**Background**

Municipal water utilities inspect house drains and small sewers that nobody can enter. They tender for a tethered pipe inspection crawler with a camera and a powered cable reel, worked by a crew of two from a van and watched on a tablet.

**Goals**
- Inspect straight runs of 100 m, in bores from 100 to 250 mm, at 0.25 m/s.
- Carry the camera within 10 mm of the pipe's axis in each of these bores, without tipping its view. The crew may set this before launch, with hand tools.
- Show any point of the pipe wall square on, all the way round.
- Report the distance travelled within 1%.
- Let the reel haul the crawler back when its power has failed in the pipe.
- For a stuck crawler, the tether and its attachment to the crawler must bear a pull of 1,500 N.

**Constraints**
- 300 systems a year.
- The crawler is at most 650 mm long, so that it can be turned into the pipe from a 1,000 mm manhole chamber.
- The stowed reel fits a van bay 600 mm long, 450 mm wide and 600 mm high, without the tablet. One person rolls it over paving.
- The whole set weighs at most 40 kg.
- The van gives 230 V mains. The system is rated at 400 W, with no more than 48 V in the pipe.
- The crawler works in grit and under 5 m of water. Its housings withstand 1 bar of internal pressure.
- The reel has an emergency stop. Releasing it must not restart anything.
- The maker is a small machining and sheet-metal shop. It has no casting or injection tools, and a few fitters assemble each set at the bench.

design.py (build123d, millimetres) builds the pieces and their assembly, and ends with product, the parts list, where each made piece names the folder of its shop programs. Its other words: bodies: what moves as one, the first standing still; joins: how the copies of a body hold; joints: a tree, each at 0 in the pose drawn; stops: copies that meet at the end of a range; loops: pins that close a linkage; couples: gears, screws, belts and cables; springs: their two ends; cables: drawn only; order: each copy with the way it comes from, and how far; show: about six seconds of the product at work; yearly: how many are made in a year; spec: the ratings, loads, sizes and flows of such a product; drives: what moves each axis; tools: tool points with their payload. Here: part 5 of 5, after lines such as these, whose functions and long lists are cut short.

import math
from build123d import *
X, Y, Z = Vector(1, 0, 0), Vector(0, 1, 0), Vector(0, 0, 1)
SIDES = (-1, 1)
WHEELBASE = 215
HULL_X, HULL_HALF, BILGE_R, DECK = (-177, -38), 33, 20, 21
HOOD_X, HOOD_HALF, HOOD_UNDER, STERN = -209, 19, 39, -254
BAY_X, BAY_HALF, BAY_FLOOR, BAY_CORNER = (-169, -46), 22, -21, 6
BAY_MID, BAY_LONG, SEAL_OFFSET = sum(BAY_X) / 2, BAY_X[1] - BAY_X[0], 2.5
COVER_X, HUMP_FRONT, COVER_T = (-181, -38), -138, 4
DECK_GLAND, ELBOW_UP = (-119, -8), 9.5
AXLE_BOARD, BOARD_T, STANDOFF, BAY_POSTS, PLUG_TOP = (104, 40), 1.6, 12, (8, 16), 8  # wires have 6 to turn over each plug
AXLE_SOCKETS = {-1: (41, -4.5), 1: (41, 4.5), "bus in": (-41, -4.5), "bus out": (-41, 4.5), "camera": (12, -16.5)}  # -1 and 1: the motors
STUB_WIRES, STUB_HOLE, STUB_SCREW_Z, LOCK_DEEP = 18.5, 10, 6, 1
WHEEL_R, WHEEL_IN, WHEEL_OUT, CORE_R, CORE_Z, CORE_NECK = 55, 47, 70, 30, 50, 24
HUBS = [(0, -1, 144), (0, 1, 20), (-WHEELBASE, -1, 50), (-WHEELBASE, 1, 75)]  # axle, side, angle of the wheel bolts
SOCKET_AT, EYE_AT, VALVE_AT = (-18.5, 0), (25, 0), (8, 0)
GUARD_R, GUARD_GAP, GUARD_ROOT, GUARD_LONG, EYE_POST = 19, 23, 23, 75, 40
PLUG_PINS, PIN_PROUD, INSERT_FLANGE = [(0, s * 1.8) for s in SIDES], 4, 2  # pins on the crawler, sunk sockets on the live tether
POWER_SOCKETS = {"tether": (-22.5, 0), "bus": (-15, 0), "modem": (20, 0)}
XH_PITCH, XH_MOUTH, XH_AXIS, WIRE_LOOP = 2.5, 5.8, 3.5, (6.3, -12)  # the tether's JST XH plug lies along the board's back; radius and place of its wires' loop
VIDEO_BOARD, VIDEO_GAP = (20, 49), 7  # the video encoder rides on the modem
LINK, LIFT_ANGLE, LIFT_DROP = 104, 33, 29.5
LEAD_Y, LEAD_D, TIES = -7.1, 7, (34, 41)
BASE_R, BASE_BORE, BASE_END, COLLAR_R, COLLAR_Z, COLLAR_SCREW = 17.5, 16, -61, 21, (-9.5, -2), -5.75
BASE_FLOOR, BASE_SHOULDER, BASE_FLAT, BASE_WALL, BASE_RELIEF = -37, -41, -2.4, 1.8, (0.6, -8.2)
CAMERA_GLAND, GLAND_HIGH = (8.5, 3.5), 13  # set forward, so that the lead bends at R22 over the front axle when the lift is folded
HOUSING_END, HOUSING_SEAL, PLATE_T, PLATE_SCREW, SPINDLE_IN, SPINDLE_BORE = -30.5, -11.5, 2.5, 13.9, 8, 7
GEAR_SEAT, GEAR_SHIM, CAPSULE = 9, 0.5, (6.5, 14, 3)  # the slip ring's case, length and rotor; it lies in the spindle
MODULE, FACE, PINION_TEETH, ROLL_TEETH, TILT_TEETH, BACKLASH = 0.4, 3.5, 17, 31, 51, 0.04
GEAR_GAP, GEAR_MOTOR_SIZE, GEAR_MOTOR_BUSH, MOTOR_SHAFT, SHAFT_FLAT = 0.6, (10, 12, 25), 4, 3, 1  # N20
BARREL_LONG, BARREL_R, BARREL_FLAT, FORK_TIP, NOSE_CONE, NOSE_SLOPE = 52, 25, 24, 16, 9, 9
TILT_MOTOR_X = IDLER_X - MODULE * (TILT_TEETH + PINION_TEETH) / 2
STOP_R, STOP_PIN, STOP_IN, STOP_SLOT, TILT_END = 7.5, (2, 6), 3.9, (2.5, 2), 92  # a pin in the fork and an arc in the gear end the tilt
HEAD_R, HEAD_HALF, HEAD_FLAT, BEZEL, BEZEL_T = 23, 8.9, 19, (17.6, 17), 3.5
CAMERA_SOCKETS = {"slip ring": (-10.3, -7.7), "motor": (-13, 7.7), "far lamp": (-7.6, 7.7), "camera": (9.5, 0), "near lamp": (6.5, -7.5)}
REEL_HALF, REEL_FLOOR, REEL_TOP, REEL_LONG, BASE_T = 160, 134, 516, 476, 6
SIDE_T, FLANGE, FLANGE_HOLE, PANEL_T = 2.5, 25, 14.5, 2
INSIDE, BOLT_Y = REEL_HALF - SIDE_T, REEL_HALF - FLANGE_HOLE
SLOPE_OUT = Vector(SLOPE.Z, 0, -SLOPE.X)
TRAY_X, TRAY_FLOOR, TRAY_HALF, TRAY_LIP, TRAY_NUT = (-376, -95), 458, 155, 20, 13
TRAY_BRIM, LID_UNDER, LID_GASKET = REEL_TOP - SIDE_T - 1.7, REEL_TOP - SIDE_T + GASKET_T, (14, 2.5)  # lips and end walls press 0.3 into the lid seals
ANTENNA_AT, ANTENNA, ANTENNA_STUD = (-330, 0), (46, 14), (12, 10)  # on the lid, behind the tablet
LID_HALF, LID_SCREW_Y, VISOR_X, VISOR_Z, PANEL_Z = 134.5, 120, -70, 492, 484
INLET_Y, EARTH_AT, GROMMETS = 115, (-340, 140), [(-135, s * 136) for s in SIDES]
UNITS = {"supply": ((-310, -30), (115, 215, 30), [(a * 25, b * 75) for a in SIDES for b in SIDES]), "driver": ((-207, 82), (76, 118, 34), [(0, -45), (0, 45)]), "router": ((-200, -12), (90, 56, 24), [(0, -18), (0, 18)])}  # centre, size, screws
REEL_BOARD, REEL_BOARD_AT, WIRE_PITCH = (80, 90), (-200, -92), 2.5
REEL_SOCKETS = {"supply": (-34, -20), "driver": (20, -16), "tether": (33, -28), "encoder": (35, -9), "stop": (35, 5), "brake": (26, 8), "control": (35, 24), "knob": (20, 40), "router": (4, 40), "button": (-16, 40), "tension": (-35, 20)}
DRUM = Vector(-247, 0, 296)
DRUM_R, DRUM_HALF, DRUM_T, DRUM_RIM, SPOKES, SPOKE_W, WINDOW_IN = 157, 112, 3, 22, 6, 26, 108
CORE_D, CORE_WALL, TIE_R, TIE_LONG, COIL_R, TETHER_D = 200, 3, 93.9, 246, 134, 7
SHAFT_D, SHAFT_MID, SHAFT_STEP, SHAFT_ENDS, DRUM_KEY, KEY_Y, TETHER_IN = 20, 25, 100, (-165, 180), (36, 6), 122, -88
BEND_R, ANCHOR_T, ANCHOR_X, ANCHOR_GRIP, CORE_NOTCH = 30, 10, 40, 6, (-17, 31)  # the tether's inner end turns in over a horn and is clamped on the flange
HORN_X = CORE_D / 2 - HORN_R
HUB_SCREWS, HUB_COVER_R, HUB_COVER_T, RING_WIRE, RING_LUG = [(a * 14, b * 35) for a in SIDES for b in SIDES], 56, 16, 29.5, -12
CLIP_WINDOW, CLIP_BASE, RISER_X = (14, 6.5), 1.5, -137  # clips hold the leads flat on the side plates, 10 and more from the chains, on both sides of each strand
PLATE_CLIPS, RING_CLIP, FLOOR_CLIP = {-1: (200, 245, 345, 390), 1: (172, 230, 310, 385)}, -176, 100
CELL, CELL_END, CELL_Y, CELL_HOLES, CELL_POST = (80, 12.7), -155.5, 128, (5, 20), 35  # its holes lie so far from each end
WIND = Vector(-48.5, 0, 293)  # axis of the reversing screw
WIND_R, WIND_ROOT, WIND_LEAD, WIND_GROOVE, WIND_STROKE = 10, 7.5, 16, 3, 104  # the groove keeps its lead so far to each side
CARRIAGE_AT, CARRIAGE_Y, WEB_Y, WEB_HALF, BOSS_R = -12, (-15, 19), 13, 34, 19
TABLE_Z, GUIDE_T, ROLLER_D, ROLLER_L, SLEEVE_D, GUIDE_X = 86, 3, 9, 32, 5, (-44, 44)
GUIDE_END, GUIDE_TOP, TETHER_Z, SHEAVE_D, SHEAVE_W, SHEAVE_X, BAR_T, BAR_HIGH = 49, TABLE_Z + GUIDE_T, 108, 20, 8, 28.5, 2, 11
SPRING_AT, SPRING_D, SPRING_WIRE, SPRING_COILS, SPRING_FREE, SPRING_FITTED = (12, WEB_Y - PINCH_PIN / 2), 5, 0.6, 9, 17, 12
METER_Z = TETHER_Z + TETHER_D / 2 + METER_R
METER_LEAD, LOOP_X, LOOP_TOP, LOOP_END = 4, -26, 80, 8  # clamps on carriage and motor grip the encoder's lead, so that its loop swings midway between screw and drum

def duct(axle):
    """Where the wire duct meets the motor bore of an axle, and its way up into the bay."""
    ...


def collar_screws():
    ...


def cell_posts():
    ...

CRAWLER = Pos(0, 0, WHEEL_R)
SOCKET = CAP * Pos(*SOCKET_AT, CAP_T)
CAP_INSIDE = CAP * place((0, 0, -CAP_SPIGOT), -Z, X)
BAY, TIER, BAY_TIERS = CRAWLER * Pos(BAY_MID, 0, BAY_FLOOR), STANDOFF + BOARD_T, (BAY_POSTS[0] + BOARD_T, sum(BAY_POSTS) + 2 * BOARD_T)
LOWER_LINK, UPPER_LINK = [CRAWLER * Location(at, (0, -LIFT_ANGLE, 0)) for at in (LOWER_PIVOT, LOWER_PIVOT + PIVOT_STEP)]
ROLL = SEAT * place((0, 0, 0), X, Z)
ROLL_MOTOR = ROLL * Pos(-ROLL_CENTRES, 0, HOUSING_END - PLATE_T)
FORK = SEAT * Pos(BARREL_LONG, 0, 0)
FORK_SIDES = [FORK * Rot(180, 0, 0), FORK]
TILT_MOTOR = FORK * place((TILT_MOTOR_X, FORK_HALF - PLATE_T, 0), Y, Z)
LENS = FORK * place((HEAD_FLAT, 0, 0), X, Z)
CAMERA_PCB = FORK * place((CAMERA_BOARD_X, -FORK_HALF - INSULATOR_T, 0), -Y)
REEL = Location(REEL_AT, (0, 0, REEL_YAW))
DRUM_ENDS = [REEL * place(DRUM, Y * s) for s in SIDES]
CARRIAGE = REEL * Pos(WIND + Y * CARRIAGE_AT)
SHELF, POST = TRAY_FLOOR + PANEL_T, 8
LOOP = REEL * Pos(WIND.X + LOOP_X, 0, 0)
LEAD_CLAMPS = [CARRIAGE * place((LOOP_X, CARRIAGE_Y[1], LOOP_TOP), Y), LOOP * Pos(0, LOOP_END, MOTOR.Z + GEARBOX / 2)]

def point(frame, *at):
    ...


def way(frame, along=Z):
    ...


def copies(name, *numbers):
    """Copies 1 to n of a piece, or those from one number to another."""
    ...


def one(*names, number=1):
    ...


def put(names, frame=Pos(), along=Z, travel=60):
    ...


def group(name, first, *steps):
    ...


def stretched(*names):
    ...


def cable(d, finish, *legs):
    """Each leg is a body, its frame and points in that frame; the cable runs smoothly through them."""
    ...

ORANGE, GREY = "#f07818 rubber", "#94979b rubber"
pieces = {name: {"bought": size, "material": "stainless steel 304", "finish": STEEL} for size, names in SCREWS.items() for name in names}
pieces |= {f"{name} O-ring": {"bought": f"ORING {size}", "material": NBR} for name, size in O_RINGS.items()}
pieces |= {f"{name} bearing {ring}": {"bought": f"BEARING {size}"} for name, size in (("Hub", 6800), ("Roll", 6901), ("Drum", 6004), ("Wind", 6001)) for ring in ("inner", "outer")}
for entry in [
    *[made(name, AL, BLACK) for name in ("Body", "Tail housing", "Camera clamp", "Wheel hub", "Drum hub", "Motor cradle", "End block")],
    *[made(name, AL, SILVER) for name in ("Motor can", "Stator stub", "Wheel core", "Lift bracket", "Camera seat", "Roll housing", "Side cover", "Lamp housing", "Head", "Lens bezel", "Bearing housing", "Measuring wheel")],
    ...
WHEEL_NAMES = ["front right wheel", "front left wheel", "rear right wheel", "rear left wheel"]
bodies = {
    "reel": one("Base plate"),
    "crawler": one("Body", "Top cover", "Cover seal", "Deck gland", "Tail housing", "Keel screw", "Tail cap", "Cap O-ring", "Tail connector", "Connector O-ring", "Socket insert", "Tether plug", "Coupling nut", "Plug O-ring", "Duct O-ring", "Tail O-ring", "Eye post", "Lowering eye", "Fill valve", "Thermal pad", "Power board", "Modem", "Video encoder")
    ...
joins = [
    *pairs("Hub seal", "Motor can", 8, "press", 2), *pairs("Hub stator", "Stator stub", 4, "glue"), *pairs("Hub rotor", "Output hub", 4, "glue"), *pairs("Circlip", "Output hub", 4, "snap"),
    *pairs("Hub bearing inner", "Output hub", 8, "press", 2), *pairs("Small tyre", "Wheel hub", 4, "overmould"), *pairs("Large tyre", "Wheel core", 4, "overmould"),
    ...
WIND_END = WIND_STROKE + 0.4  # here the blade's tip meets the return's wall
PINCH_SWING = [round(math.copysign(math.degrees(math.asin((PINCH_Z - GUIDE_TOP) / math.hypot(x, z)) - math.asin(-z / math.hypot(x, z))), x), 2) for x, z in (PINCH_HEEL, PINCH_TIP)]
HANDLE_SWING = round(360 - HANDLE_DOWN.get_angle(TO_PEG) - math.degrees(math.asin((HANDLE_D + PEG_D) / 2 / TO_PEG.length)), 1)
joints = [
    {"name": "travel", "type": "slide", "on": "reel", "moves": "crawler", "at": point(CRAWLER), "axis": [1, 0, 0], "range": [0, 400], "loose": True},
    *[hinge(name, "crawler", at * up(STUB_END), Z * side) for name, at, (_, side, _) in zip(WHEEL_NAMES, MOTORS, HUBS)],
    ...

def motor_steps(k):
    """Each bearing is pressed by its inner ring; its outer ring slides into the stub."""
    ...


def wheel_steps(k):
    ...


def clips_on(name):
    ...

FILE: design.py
def side_steps(k, plate, *more):
    at = DRUM_ENDS[k - 1]
    return group(f"side {k}", one(plate), put(copies("Foot nut", 3 * k - 2, 3 * k), travel=20), put(copies("Strip nut", 2 * k - 1, 2 * k), REEL, -SLOPE_OUT, 20), put([f"End block-{k}"], at, -Z), put(copies("Block screw", 3 * k - 2, 3 * k), at),
                 put([f"Handle pad-{k}"], at), put(copies("Pad screw", 2 * k - 1, 2 * k), at, -Z), put([f"Lid seal-{k}"], along=-Z, travel=15), put(clips_on(plate), at, -Z), *more)


def pressed_on(name):
    """Both bearings of a shaft go on by their inner rings; their housings slide over them later."""
    return [put(one(f"{name} bearing inner", f"{name} bearing outer", number=k), at) for k, at in enumerate(DRUM_ENDS, 1)]


NEAR, FAR = DRUM_ENDS
reel_order = [
    {"put": one("Base plate")},
    *[put(one("Fixed castor", "Fixed castor rim", "Fixed castor tyre", number=k), along=-Z) for k in (1, 2)],
    *[put(one("Swivel castor", "Swivel castor fork", "Swivel castor rim", "Swivel castor tyre", number=k), along=-Z) for k in (1, 2)],
    put(copies("Castor screw", 8), along=-Z, travel=140),
    *[{"put": [f"Castor screw-{k + j}" for j in (0, 1, 4, 5)], "path": [[0, 0, -20], way(REEL, X * s * 160)]} for k, s in ((9, -1), (11, 1))],
    group("drive", one("Motor cradle"), put(one("Drum motor", "Drum gearbox", "Gearbox shaft")), put(copies("Gearbox screw", 2), FAR), put(one("Motor sprocket"), FAR), put(one("Sprocket screw")), put(["Lead clamp-2"])),
    put(["@drive"]), put(copies("Cradle screw", 4)), put(one("Cup"), travel=100), put(copies("Cup screw", 2), travel=100),
    group("sensor", one("Load cell"), put(one("Chain shoe")), put(copies("Shoe screw", 2), along=-Z)), put(copies("Cell post", 2)), put(["@sensor"]), put(copies("Cell screw", 2), along=-Z), put(clips_on("Base plate")),
    side_steps(2, "Far side plate", put(["Bearing housing-2"], NEAR), put(copies("Housing screw", 4), FAR), put(one("Hook pad"), REEL, X), put(one("Blanking screw"), FAR), put(one("Blanking nut"), NEAR)),
    put(["@side 2"], FAR), put(copies("Foot screw", 4, 6), along=-Z, travel=20),
    group("anchor", one("Drum flange"), put(one("Tether anchor"), FAR), put(copies("Anchor screw", 3), NEAR)),
    group("drum", one("Drum shaft"), put(copies("Drum key", 2), REEL, X), put(["Drum hub-2"], FAR, travel=100), put(["Drum flange-2"], FAR, travel=100), put(copies("Flange screw", 5, 8), FAR),
          put(["Drum hub-1"], NEAR, travel=100), put(one("Drum core"), NEAR, travel=320), put(["@anchor"], NEAR, travel=100), put(copies("Flange screw", 4), NEAR),
          put(copies("Tie rod", 4), NEAR, travel=300), put(copies("Tie nut", 4), NEAR), put(copies("Tie nut", 5, 8), FAR), put(one("Drum sprocket"), FAR, travel=100), put(one("Take-off sprocket"), NEAR, travel=100),
          *pressed_on("Drum"), {"put": one("Wound tether"), "in_place": "wound"}),
    put(["@drum"], NEAR, travel=400),
    group("pinch", one("Pinch arm"), put(one("Pinch roller"), NEAR), put(["Pinch pin-2"], NEAR)),
    group("carriage", one("Carriage"), put(one("Linear bush"), NEAR), put(one("Bush circlip"), NEAR), put(one("Guide plate"), NEAR), put(copies("Guide screw", 2)), put(one("Pinch spring")), put(["@pinch"]), put(one("Pinch pin"), NEAR),
          put(one("Encoder", "Encoder shaft"), FAR), put(one("Lead clamp"), FAR), put(one("Measuring wheel"), NEAR), put(one("Meter screw"), REEL, X),
          *[put([f"Sheave-{k}", f"Sheave-{k + 2}"], REEL, X * s) for k, s in enumerate(SIDES, 1)], put(copies("Sheave sleeve", 4), NEAR), put(copies("Sheave bar", 2), NEAR), put(copies("Sheave screw", 4), NEAR),
          put(copies("Roller sleeve", 4)), put(copies("Guide roller", 4)), put(copies("Guide strap", 2)), put(copies("Post screw", 4)), put(copies("Post nut", 4), along=-Z, travel=15)),
    group("level wind", one("Reversing screw"), put(["@carriage"], NEAR, travel=200), put(one("Pawl"), REEL, X), put(one("Pawl cap"), REEL, X), put(one("Wind sprocket"), NEAR), put(["Sprocket screw-2"]), *pressed_on("Wind")),
    put(["@level wind"], NEAR, travel=340), put(one("Guide rod"), NEAR, travel=340),
    side_steps(1, "Near side plate", put(one("Peg"), NEAR), put(one("Peg screw"), FAR)), put(one("Bearing housing"), NEAR), put(["@side 1"], NEAR), put(copies("Foot screw", 3), along=-Z, travel=20),
    *[{"put": [f"Rod screw-{k}"], "path": [[0, 0, 20], way(REEL, Y * -s * 40), [0, 0, 160]]} for k, s in enumerate(SIDES, 1)],
    put(one("Housing bush"), NEAR), put(one("Drum slip ring", "Drum slip ring rotor"), NEAR), put(one("Hub cover"), NEAR), put(copies("Hub cover screw", 4), NEAR),
    {"put": one("Drive chain", "Wind chain"), "in_place": "threaded"},
    group("handle", one("Handle"), put(["Handle nut-1"], FAR), put(["Handle nut-2"], NEAR)), put(["@handle"], REEL, -X, 250), put(["Handle washer-1", "Handle washer-3"]),
    *[{"put": [name], "path": [way(inward, Z * 22), way(REEL, X * -200)]} for k, inward in ((1, FAR), (2, NEAR)) for name in (f"Handle washer-{2 * k}", f"Handle pin-{k}")],
    group("tray", one("Tray"), put(copies("Tray nut", 8), along=-Z, travel=20), put(copies("Board post", 4), along=-Z), put(copies("Grommet", 2)), put(one("Earth stud"), along=-Z), put(one("Earth terminal")), put(one("Earth nut")),
          put(one("Stop button", "Stop button head"), REEL, X), put(one("Stop button nut"), REEL, -X), put(one("Power button"), REEL, X), put(one("Power button nut"), REEL, -X),
          put(one("Potentiometer"), REEL, -X), put(one("Potentiometer nut"), REEL, X), put(one("Speed knob"), REEL, X), put(one("Mains inlet"), REEL, -X), put(one("Mains inlet nut"), REEL, X),
          put(copies("Tie mount", 2), REEL, -X), put(copies("Panel screw", 2), REEL, X), put(copies("Supply spacer", 4)), put(one("Power supply", "Servo driver", "Router")),
          put(copies("Supply screw", 4) + copies("Unit screw", 4), along=-Z), put(one("Reel board")), put(copies("Reel board screw", 4))),
    {"put": ["@tray"], "path": [[0, 0, -1], way(REEL, X * -400)]}, put(copies("Tray screw", 4)),

    group("lid", one("Lid"), put(one("Antenna")), put(one("Antenna nut"), along=-Z)), put(copies("Lid gasket", 2)), put(["@lid"]), put(copies("Lid screw", 4)),
    put(one("Front strip"), REEL, SLOPE_OUT), put(copies("Strip screw", 4), REEL, SLOPE_OUT), put(one("Tablet case", "Tablet")),
]

camera_order = [
    group("bezel", one("Lens bezel"), put(one("Lens window"), along=-X)),
    group("head", one("Head"), put(one("Head pin"), along=X), put(one("Camera module"), along=X), put(one("Lens O-ring"), along=X), put(["@bezel"], along=X), put(copies("Bezel screw", 4), along=X)),
    *[group(f"lamp {k}", one("Lamp housing", number=k), put(one("Lamp", number=k), along=X), put(one("Lamp window", number=k), along=X)) for k in (1, 2)],
    group("roll housing", one("Roll housing"), put(one("Roll bearing inner", "Roll bearing outer"), along=-X), put(one("Roll spacer"), along=X), put(one("Roll bearing inner", "Roll bearing outer", number=2), along=X),
          *[put([seal], along=X) for seal in copies("Roll seal", 2)], stretched("Roll O-ring-1")),
    group("roll drive", one("Motor plate"), put(one("Gear motor", "Gear motor shaft"), along=-X), put(copies("Gear motor screw", 2), along=X), put(one("Pinion"), along=X), put(one("Camera slip ring", "Camera slip ring rotor"), along=X)),
    *[group(f"trunnion {k}", one("Trunnion", number=k), put(one("Tilt bearing inner", "Tilt bearing outer", number=k), at, -Y)) for k, at in enumerate(FORK_SIDES, 1)],
    group("spindle", one("Roll spindle"), put(one("Drive pin"))),
    group("camera", one("Fork"), put(["@spindle"], along=-X), put(one("Idler pin", "Stop pin"), along=Y), put(["Fill valve-2"]), put(["@head"], along=X),
          *[put(names, at, Y) for k, at in enumerate(FORK_SIDES, 1) for names in (one("Tilt seal", number=k), [f"@trunnion {k}"])],
          put(["@roll housing"], along=-X), put(one("Roll shim"), along=-X), put(one("Roll gear"), along=-X), put(["@roll drive"], along=-X), put(copies("Plate screw", 2), along=-X),
          put(one("Gear motor", "Gear motor shaft", number=2), along=-Y), put(copies("Gear motor screw", 3, 4), along=Y), put(["Pinion-2"], along=Y), put(one("Tilt gear"), along=Y), put(one("Idler"), along=Y),
          put(one("Tilt magnet"), along=-Y), put(one("Board insulator"), along=-Y), put(one("Camera board"), along=-Y), put(copies("Camera board screw", 2), along=-Y),
          *[put(names, at, Y) for k, at in enumerate(FORK_SIDES, 1) for names in (one("Side gasket", number=k), one("Side cover", number=k), copies("Side screw", 6 * k - 5, 6 * k))],
          put(copies("Lamp gasket", 2), along=X), put(["@lamp 1"], along=X), put(["@lamp 2"], along=X), put(copies("Lamp screw", 8), along=X),
          put(one("Camera base"), along=-X), *[put([f"Collar screw-{k}"], ROLL, out) for k, out in enumerate(collar_screws(), 1)], put(one("Camera gland"), along=-X)),
]

crawler_order = [
    {"put": one("Body")}, *[step for k in range(1, 5) for step in motor_steps(k)],
    put(one("Duct O-ring", "Tail O-ring"), along=-X), put(one("Tail housing"), along=-X), put(copies("Hood screw", 2), along=X), put(one("Keel screw"), along=-X, travel=110),
    group("tail cap", one("Tail cap"), stretched("Cap O-ring-1"), put(one("Connector O-ring"), along=-X), put(one("Tail connector"), along=-X), put(one("Socket insert"), along=X), put(one("Eye post", "Fill valve"), along=-X), put(one("Lowering eye"), along=-X),
          *[put(names, along=X) for names in (copies("Tail standoff", 2), one("Thermal pad"), one("Power board"), copies("Tail standoff", 3, 4), one("Modem"), copies("Modem spacer", 2), one("Video encoder"), copies("Modem screw", 2))]),
    put(["@tail cap"], along=-X), put(copies("Cap screw", 4), along=-X),
    *[put(names) for names in (copies("Floor standoff", 4), ["Axle board-1"], copies("Bay standoff", 4), ["Axle board-2"], copies("Bay screw", 4), one("Cover seal"), one("Top cover"), copies("Cover screw", 8), one("Deck gland"), one("Lower link"))],
    put(["Foot pin-1"], along=Y), {"put": copies("Cable tie", 2), "in_place": "tied"}, put(one("Upper link")), put(["Foot pin-2"], along=Y),
    group("seat", one("Camera seat"), put(one("Lift bracket")), put(["Bracket pin-2"], along=-Y)), put(["@seat"], along=X), put(["Bracket pin-1"], along=-Y),
    put(copies("Friction washer", 2)), put(one("Lift clamp screw"), along=-Y), put(one("Lift clamp nut"), along=Y),
    *camera_order, put(one("Camera clamp"), along=X), put(["@camera"], along=X, travel=90), put(copies("Clamp screw", 2)),
    *[step for k in range(1, 5) for step in wheel_steps(k)], group("plug", one("Tether plug", "Coupling nut"), stretched("Plug O-ring-1")), put(["@plug"], along=-X, travel=80),
]


def in_duct(axle, y, z, *lengths):
    at, heading = duct(axle)
    return [(*(at + heading * s + Vector(0, y, z)), heading) for s in lengths]


def motor_lead(axle, side, hall):
    """Phases or Hall sensors: from the stator through the duct to their socket; the lower board drives the rear axle."""
    inward, top = 1 if axle else -1, BAY_FLOOR + BAY_TIERS[not axle] + PLUG_TOP
    wall, (x, y), (d, across, rise) = BAY_X[0] if axle else BAY_X[1], AXLE_SOCKETS[side], (1.2, 2.3, -0.3) if hall else (1.6, 1, -2.1)
    return cable(d, GREY if hall else "black rubber",
                 ("crawler", CRAWLER, (axle + inward * STUB_WIRES, side * 7, rise + 1.2, -Y * side), (axle + inward * (STUB_WIRES + 1), side * 2.2, rise + 1), (axle + inward * 24, side * across, rise - 2.5),
                  *in_duct(axle, side * across, rise, 1, 19), (wall + inward * 5, side * (across + 2), (9 if axle else 13.5) + rise), (wall + inward * 10, y, top + 1.5 * (not hall)), (BAY_MID - inward * (x + 4 * (1 if hall else -1)), y, top)))


def tether_wire(side):
    """From a pin of the socket insert to the plug on the power board; the loop is the slack for putting that on."""
    (radius, y), x, z, aside = WIRE_LOOP, POWER_SOCKETS["tether"][0], STANDOFF - XH_AXIS, side * XH_PITCH / 2
    loop = [(*(Vector(x + radius, y, z) + X.rotate(Axis.Z, a) * (radius + aside)), -Y.rotate(Axis.Z, a)) for a in range(40, -181, -55)]
    return cable(1.6, "black rubber" if side > 0 else "red rubber", ("crawler", CAP_INSIDE, (SOCKET_AT[0], PLUG_PINS[side > 0][1], 0.2, Z), *loop, (x - aside, -XH_MOUTH, z, Y)))


def wires(count, finish, *points):
    """Single wires side by side, from a control on the panel to its socket."""
    stops = [Vector(p[:3]) for p in points]
    across = [Y, *[(after - before).cross(Z).normalized() for before, after in zip(stops, stops[2:] + stops[-1:])]]
    return [in_tray(1.4, finish, *[(*(at + side * WIRE_PITCH * (k - (count - 1) / 2)), *p[3:]) for at, side, p in zip(stops, across, points)]) for k in range(count)]


def in_tray(d, finish, *points):
    return cable(d, finish, ("reel", REEL, *points))


def riser(side, across, d, start=None):
    """A lead up through the clips of a side plate."""
    low, *_, high = PLATE_CLIPS[side]
    return [(RISER_X + across, side * (INSIDE - CLIP_BASE - d / 2 - 0.2), z, Z) for z in (start or low - 7, high + 7)]


def floor_run(across, d):
    return [(RISER_X + across, y, REEL_FLOOR + CLIP_BASE + d / 2 + 0.2, Y) for y in (FLOOR_CLIP - 12, FLOOR_CLIP + 22)]


def in_clamp(body, clamp):
    """The leg of the encoder's lead that a clamp grips."""
    return body, clamp, *[(0, s * 5, CLIP_BASE + METER_LEAD / 2, Y) for s in SIDES]


def at_socket(name, high=PLUG_TOP):
    x, y = REEL_SOCKETS[name]
    return REEL_BOARD_AT[0] + x, REEL_BOARD_AT[1] + y, TRAY_FLOOR + POST + BOARD_T + high


# Earth: Mains inlet -> Earth stud in the Tray; the paint is masked there, and under the screws that bond Lid and side plates to the Tray.
# Rails: mains, by a cord with its own 30 mA residual current breaker -> Power supply (own fuse), 48 V 8.3 A -> Reel board (10 A 58 V fuse, relays K1 and K2 in series) -> Servo driver (48 V, 4.4 A), the drum's brake (0.15 A, 0.5 A fuse) and the tether (4 A fuse).
# Before the relays: Router and the board's 5 V (1 A fuse), and the buttons with the relays' coils (0.5 A fuse).
# Stop: both contacts of the stop button lie in the relays' coil circuit. The relays hold themselves, so they stay out when it is released, until the power button is pressed; the controller reads both, and runs the drum only after the knob has been at zero.
# Drum: its spring brake holds 87 N m at the drum as soon as the relays drop; the hanging crawler asks 7.5. The travel limits of the Servo driver, on the motor's absolute encoder, keep five turns on the core; the Tether anchor holds the end all the same.
# Pull: the Load cell (5 V, grey lead, Reel board) bears 0.2 of the drive chain's force, so 5 N on the tether are 2 N there, and the brake's full torque 300. The gearbox's drag doesn't reach it; that of bearings and level wind, about 1 N on the tether, is tared.
# The drum pays out while the pull is over 3 N, and stops when it falls or the measuring wheel lags. It hauls with 40 N at most, since 50 tip the empty reel sideways; for lifting the crawler (59 N) the reel is strapped down and 70 N are released.
# Drum slip ring -> tether (2 x 1 mm2, 4.3 ohm: 36 V are left at 2.7 A) -> Tail connector -> Power board (47 uF damp the line): 24 V 5 A for the axle boards, 12 V for Modem and Video encoder, 3.3 V for its own tilt sensor and its 30 bar pressure sensor.
# Its heat goes through the Thermal pad into the Tail cap's pedestal.
# Bus: RS-485 from the Power board to both Axle boards, in the red leads; each board has an SM712 TVS array between its plug and its transceiver.
# Hub motors (1 A and 18 W rated; 1.55 A and 34 W at peak) and their Hall sensors: two DRV8432 on each Axle board (which makes its own 12 V and 3.3 V), a lead through each Stator stub. The drivers trip at 1.6 A, and a shunt on each board holds all four motors to 80 W.
# They have no brakes: under power the drivers hold the wheels, and without it they roll, so that the reel, which holds the crawler by its tether, can haul it back.
# Camera: 12 V 0.6 A from the upper Axle board -> orange lead -> Camera slip ring -> Camera board (DRV8848 limited to 0.13 A, 3.3 V converter, 330 mA lamp driver) -> both gear motors, the Lamps in series, the Camera module. The lower board's camera socket stays empty.
# The Camera board reads tilt from the Tilt magnet, roll from gravity, and the camera's own gas fill, so nothing is homed. Leads pass ducts and bores with their plugs on; the lamps' wires are soldered after threading.
# Drum motor and its encoder: Servo driver, black cable. Brake, Encoder, speed knob, stop and power buttons: Reel board. Data: Camera module -> analogue HD on one pair -> Video encoder -> Ethernet -> Modem <-> tether <-> Router <-> Antenna <-> Tablet.
COIL_TOP = DRUM - WIND + X.rotate(Axis.Y, -75) * (COIL_R + TETHER_D / 2)
cables = [
    cable(TETHER_D, ORANGE, ("level wind", CARRIAGE, (*COIL_TOP, X.rotate(Axis.Y, 15)), (GUIDE_X[0] - 8, 0, TETHER_Z, X), (GUIDE_X[1] + 5, 0, TETHER_Z, X)),
          ("reel", REEL, (24, 35, 364), (24, 115, 302), (10, 163, 266), (-40, 176, 235), (-150, 190, 130), (-330, 215, 6), (-520, 180, 3.5), (-590, -80, 3.5), (-450, -460, 3.5)), ("crawler", SOCKET, (-14, 0, 160), (0, 0, GUARD_LONG, -Z), (0, 0, 21, -Z))),
    cable(TETHER_D, ORANGE, ("drum", NEAR, *[(*(X * HORN_X + X.rotate(Axis.Z, a) * (BEND_R + 0.1) + Z * (DRUM_HALF - TETHER_D / 2 - 0.1)), Y.rotate(Axis.Z, a)) for a in (52, 85)])),
    cable(ANCHOR_GRIP, ORANGE, ("drum", NEAR, *[(x, BEND_R, DRUM_HALF - ANCHOR_GRIP / 2, -X) for x in (HORN_X + 2.6, ANCHOR_X - 2)])),  # squeezed in the anchor
    cable(3, "black rubber", ("drum", NEAR, (ANCHOR_X - 2, BEND_R, DRUM_HALF - ANCHOR_GRIP / 2, -X), (27, 30, 99), (30, 13, 90), (16, 0, -TETHER_IN, -X), (9, 0, -TETHER_IN, -X), (0, 0, 9 - TETHER_IN, Z), (0, 0, 151, Z))),
    cable(3, "black rubber", ("reel", NEAR, (8.5, 0, 170, X), (22, 0, 170, X), (RING_WIRE, 0, 162, -Z), (RING_WIRE, 0, 148, -Z)),
          ("reel", REEL, (-207, -141, DRUM.Z, X), *[(RING_CLIP + x, 3.2 - INSIDE, DRUM.Z, X) for x in (-7, 14)], *riser(-1, -3, 3, 322), (-138, -138, 440, Z), (-138, -138, 468, Z), (-152, -130, 494), at_socket("tether", 11))),
    cable(METER_LEAD, GREY, ("level wind", CARRIAGE, (-12.7, 35, METER_Z, -X), (-30, 30, 118)), in_clamp("level wind", LEAD_CLAMPS[0]),
          ("reel", LOOP, (0, 9, 320), (0, -24, 276), (0, -62, 240, -Z), (0, -36, 214, Y)), in_clamp("reel", LEAD_CLAMPS[1]),
          ("reel", REEL, (-62, 32, 216), (-35, 29, 216), (-22, 14, 200), (-23, 14, 156), (-45, -25, 141), (-85, -112, 143), (-122, -140, 153), *riser(-1, 3, 4), (-132, -135, 440, Z), (-132, -135, 468, Z), (-146, -116, 494), at_socket("encoder"))),
    in_tray(6, "black rubber", (-92.5, 0, 180, -X), (-124, 30, 160), *floor_run(0, 6), *riser(1, 0, 6), (-135, 133.6, 440, Z), (-135, 133.6, 464, Z), (-148, 128, 483), (-168.5, 120, 482, -X)),
    in_tray(3, "black rubber", (-92.5, 8, 180, -X), (-118, 34, 160), *floor_run(4.9, 3), *riser(1, 4.9, 3), (-132.8, 139, 440, Z), (-132.8, 139, 470, Z), (-140, 100, 506), (-160, 20, 508), (-172, -62, 502), at_socket("brake")),
    in_tray(3, GREY, (cell_posts()[0][0] + 7, CELL_Y + CELL[1] / 2 + 0.2, REEL_FLOOR + CELL_POST + 6, Y), (-203, 152, 158), (-160, 154.3, 146, X), *riser(1, -4.9, 3), (-137.2, 139, 440, Z), (-137.2, 139, 470, Z), (-146, 102, 506), (-190, 20, 509), (-230, -50, 502), at_socket("tension")),
    in_tray(2.5, "black rubber", (*ANTENNA_AT, LID_UNDER + PANEL_T - ANTENNA_STUD[1] - 0.2, -Z), (ANTENNA_AT[0] + 9, 0, 497.5, X), (-280, 30, 500), (-240, 4, 498), (-228, 0, SHELF + UNITS["router"][1][2] + 0.2, -Z)),
    in_tray(6, "black rubber", (-357.5, INLET_Y, PANEL_Z, X), (-325, 105, 480), (-312, 78, 476, -Y)),
    in_tray(2.4, "#8fb31d rubber", (-357.5, INLET_Y, PANEL_Z - 5, X), (EARTH_AT[0] - 3, 112, 470), (EARTH_AT[0], EARTH_AT[1] - 17.2, SHELF + 2.2, Y)),
    in_tray(4, "red rubber", (-252, -112, 484, X), at_socket("supply", 11)),
    in_tray(4, "red rubber", at_socket("driver", 11), (-170, -96, 500), (-150, -55, 500), (-142, 0, 484), (-148, 36, 478), (-168.5, 45, 478, -X)),
    in_tray(2.5, GREY, at_socket("control"), (-156, -52, 482), (-149, -20, 472), (-150, 45, 468), (-168.5, 60, 468, -X)),
    in_tray(3, GREY, at_socket("router"), (-196, -45, 491), (-196, -30, 494), (-196, -20, SHELF + UNITS["router"][1][2] + 0.2, -Z)),
    *wires(4, "red rubber", (-140.5, -72, PANEL_Z, -X), (-154, -77, 485), at_socket("stop")),
    *wires(3, GREY, (-107.5, 0, PANEL_Z, -X), (-135, -10, 494), (-176, -36, 492), at_socket("knob")),
    *wires(3, "red rubber", (-127.5, 72, PANEL_Z, -X), (-146, 55, 500), (-180, 5, 502), (-214, -36, 498), at_socket("button")),  # both sides of its contact, and the return of its lamp
    *[tether_wire(side) for side in SIDES],
    *[cable(2, GREY, ("crawler", CAP_INSIDE, (POWER_SOCKETS["modem"][0], y, TIER + PLUG_TOP - 1, Z), (x, y, z, -X))) for x, y, z in ((12.2, -3, TIER + STANDOFF + 1), (14.2, 4, 2 * TIER + VIDEO_GAP + 1))],  # one plug, two tails
    cable(1.6, GREY, ("crawler", CAP_INSIDE, (10.2, 12, 2 * TIER + 2, X), (17.5, 12, 2 * TIER + 6.3, Z), (13.2, 12, 2 * TIER + VIDEO_GAP + 3.5, -X))),
    cable(2.4, "red rubber", ("crawler", CAP_INSIDE, (*POWER_SOCKETS["bus"], TIER + PLUG_TOP - 1, Z), (-14.5, 0, 30)),
          ("crawler", CRAWLER, (STERN - 4, 0, 0, X), (STERN + 10, 0, 0, X), (-228, 0, 6), (-206, 0, 7), (-192, 0, -1), *in_duct(-WHEELBASE, 0, 1.9, 1, 19), (-160, -2, 17)), ("crawler", BAY, (*AXLE_SOCKETS["bus in"], BAY_TIERS[1] + PLUG_TOP))),
    cable(2.4, "red rubber", ("crawler", BAY, (*AXLE_SOCKETS["bus out"], BAY_TIERS[1] + PLUG_TOP), (-53, 9, BAY_TIERS[1] + 6), (-58, 10, BAY_TIERS[1] - 1), (-52, 10.5, BAY_TIERS[0] + 11), (20, 10, BAY_TIERS[0] + 11),
                              (-AXLE_SOCKETS["bus in"][0], -AXLE_SOCKETS["bus in"][1], BAY_TIERS[0] + PLUG_TOP))),
    *[motor_lead(axle, side, hall) for axle, side, _ in HUBS for hall in (False, True)],
    cable(4, "black rubber", ("crawler", BAY, (*AXLE_SOCKETS["camera"], BAY_TIERS[1] + PLUG_TOP)), ("crawler", CRAWLER, (-106, -12, 15.5), (DECK_GLAND[0] + 3, DECK_GLAND[1], 15), (*DECK_GLAND, DECK - 1, Z), (*DECK_GLAND, DECK + COVER_T + ELBOW_UP - 2, Z))),
    # The camera's lead slides in its ties; its bow on the cover gives the 12 mm that the folded lift takes
    cable(LEAD_D, ORANGE, ("crawler", CRAWLER, *[(DECK_GLAND[0] + x, DECK_GLAND[1], DECK + COVER_T + ELBOW_UP, X) for x in (4, 14)], (-86, -21, 34, X.rotate(Axis.Z, -65)), (-66, -34, 33, X), (-46, -20, 38, Vector(1, 2.7, 1).normalized())),
          ("lift", LOWER_LINK, *[(x, LEAD_Y, 0, X) for x in (TIES[0] - 3, TIES[1] + 3)]),
          ("seat", ROLL, (6.4, -LEAD_Y, -72), (*CAMERA_GLAND, BASE_SHOULDER - GLAND_HIGH, Z), (*CAMERA_GLAND, BASE_SHOULDER, Z))),
    cable(1.6, "black rubber", ("seat", ROLL, (*CAMERA_GLAND, BASE_SHOULDER, Z), (7, 2.9, BASE_FLOOR + 2), (2.5, 1, BASE_FLOOR + 1.7), (0, 0, HOUSING_END - PLATE_T - 0.2, Z))),
    cable(1, "black rubber", ("seat", ROLL, (-1, 1, HOUSING_END - PLATE_T - 0.2, -Z), (-3, 5.5, BASE_FLOOR + 1.8), (-8, 9, BASE_FLOOR - 3, -Z), (-9, 8, BASE_END + 6, -Z)), ("seat", ROLL_MOTOR, (0, 4.5, -GEAR_MOTOR_SIZE[2] - 0.6))),
    cable(1.6, "black rubber", ("roll", ROLL, (0, 0, HOUSING_END - PLATE_T + CAPSULE[1] + 3.7, Z)), ("roll", FORK, (-45, 0, 0, X), (-41.1, -1, -2.5), (-39.8, -4, -6.8)), ("roll", CAMERA_PCB, (*CAMERA_SOCKETS["slip ring"], -4.3))),
    cable(1, "black rubber", ("roll", TILT_MOTOR, (2, -2, -GEAR_MOTOR_SIZE[2] - 0.2, -Z), (4.4, -2, -GEAR_MOTOR_SIZE[2] - 1.2)), ("roll", CAMERA_PCB, (*CAMERA_SOCKETS["motor"], -2))),
    cable(1.2, "black rubber", ("roll", CAMERA_PCB, (*CAMERA_SOCKETS["camera"], 4, Z)), ("roll", FORK, (-10, -22.2, 0, X), (-3.6, -22.2, 0, X)), ("tilt", FORK, (0, -18.5, 0, Y), (0, -3, 0, Y), (4.8, 0, 0, X))),
    cable(1, "black rubber", ("roll", CAMERA_PCB, (*CAMERA_SOCKETS["near lamp"], 2)), ("roll", FORK, (-9.5, -18.8, -7.5, X), (2, -17.6, -7), (10, -17.6, 0, X), (FORK_TIP + 1.7, -17.6, 0, X))),
    cable(0.9, "black rubber", ("roll", CAMERA_PCB, (*CAMERA_SOCKETS["far lamp"], -4, -Z)), ("roll", FORK, (TILT_MOTOR_X, 10, 8.5, Y), (TILT_MOTOR_X, 15, 8.5, Y), (-28, 17.6, 11.3, X), (0, 17.6, 11.3, X), (8, 17.6, 8.3), (11.3, 17.6, 2.5), (13, 17.6, 0, X), (FORK_TIP + 1.7, 17.6, 0, X))),
]

RUN = 300
product = {
    "name": "Pipe inspection crawler with powered reel",
    "yearly": 300,
    "pieces": pieces,
    "bodies": bodies,
    "joins": joins,
    "joints": joints,
    "loops": [{"between": ["upper link", "seat"], "at": point(UPPER_LINK, LINK, 0, 0), "axis": [0, 1, 0]}],
    "stops": [{"joint": "lift", "at": 0, "between": one("Lower link", "Top cover")}, {"joint": "lift", "at": LIFT_DROP, "between": one("Lower link", "Body")},
              *[{"joint": "tilt", "at": s * TILT_END, "between": one("Tilt gear", "Stop pin")} for s in SIDES], *[{"joint": "pinch arm", "at": at, "between": one("Pinch arm", "Guide plate")} for at in PINCH_SWING],
              {"joint": "handle", "at": 0, "between": one("Handle", "Handle pad")}, {"joint": "handle", "at": HANDLE_SWING, "between": one("Handle", "Peg")},
              *[{"joint": "level wind", "at": s * WIND_END - CARRIAGE_AT, "between": one("Pawl", "Reversing screw")} for s in SIDES]],
    "springs": [{"copy": "Pinch spring-1", "from": ["level wind", point(CARRIAGE, *SPRING_AT, TABLE_Z)], "to": ["pinch arm", point(CARRIAGE, *SPRING_AT, TABLE_Z + SPRING_FITTED)]}],
    "couples": [{"follows": "roll pinion", "drive": "roll", "ratio": -ROLL_TEETH / PINION_TEETH, "between": one("Pinion", "Roll gear")},
                {"follows": "idler", "drive": "tilt", "ratio": -1, "between": one("Idler", "Tilt gear")},
                {"follows": "tilt pinion", "drive": "idler", "ratio": -TILT_TEETH / PINION_TEETH, "between": ["Pinion-2", "Idler-1"]},
                {"follows": "drum motor", "drive": "drum", "between": one("Motor sprocket", "Drum sprocket"), "belt": "Drive chain-1"},
                {"follows": "reversing screw", "drive": "drum", "between": one("Wind sprocket", "Take-off sprocket"), "belt": "Wind chain-1"},
                {"follows": "level wind", "drive": "reversing screw", "ratio": -WIND_LEAD / 360, "between": one("Pawl", "Reversing screw")}],
    "drives": [*[{"joint": name, "by": one("Hub stator", "Hub rotor", number=k), "rated": 0.45, "peak": 0.7, "speed": 492} for k, name in enumerate(WHEEL_NAMES, 1)],
               {"joint": "roll", "by": one("Gear motor", "Gear motor shaft"), "rated": 0.2, "peak": 0.3, "speed": 60},
               {"joint": "tilt", "by": one("Gear motor", "Gear motor shaft", number=2), "rated": 0.3, "peak": 0.45, "speed": 40},
               {"joint": "drum", "by": one("Drum gearbox", "Gearbox shaft"), "rated": 25, "peak": 60, "speed": 240, "brake": True}],
    "tools": [{"on": "Lens bezel-1", "at": point(LENS, 0, 0, BEZEL_T), "payload_kg": 0}],  # it carries nothing but its own camera
    "cables": cables,
    "order": [*reel_order, {"group": "crawler", "steps": crawler_order}, put(["@crawler"], along=X, travel=400)],
    "show": [{"move": {"lift": LIFT_DROP}, "seconds": 1},
             {"move": {"travel": RUN, **{name: round(math.degrees(RUN / WHEEL_R)) for name in WHEEL_NAMES}, "drum": round(math.degrees(RUN / COIL_R))}, "seconds": 2},
             {"move": {"lift": 0}, "seconds": 1}, {"light": True, "seconds": 0.3}, {"move": {"tilt": -80}, "seconds": 1}, {"move": {"roll": 360}, "seconds": 2}, {"move": {"tilt": 45}, "seconds": 1}],
    "spec": {"grams": 33100,
             "volts": 48, "watts": 400, "loads": [{"on": "Tether plug-1", "newtons": 1500, "way": [-1, 0, 0], "at": point(SOCKET, 0, 0, GUARD_ROOT)}, {"in": "Body-1", "bar": 1}]},
}
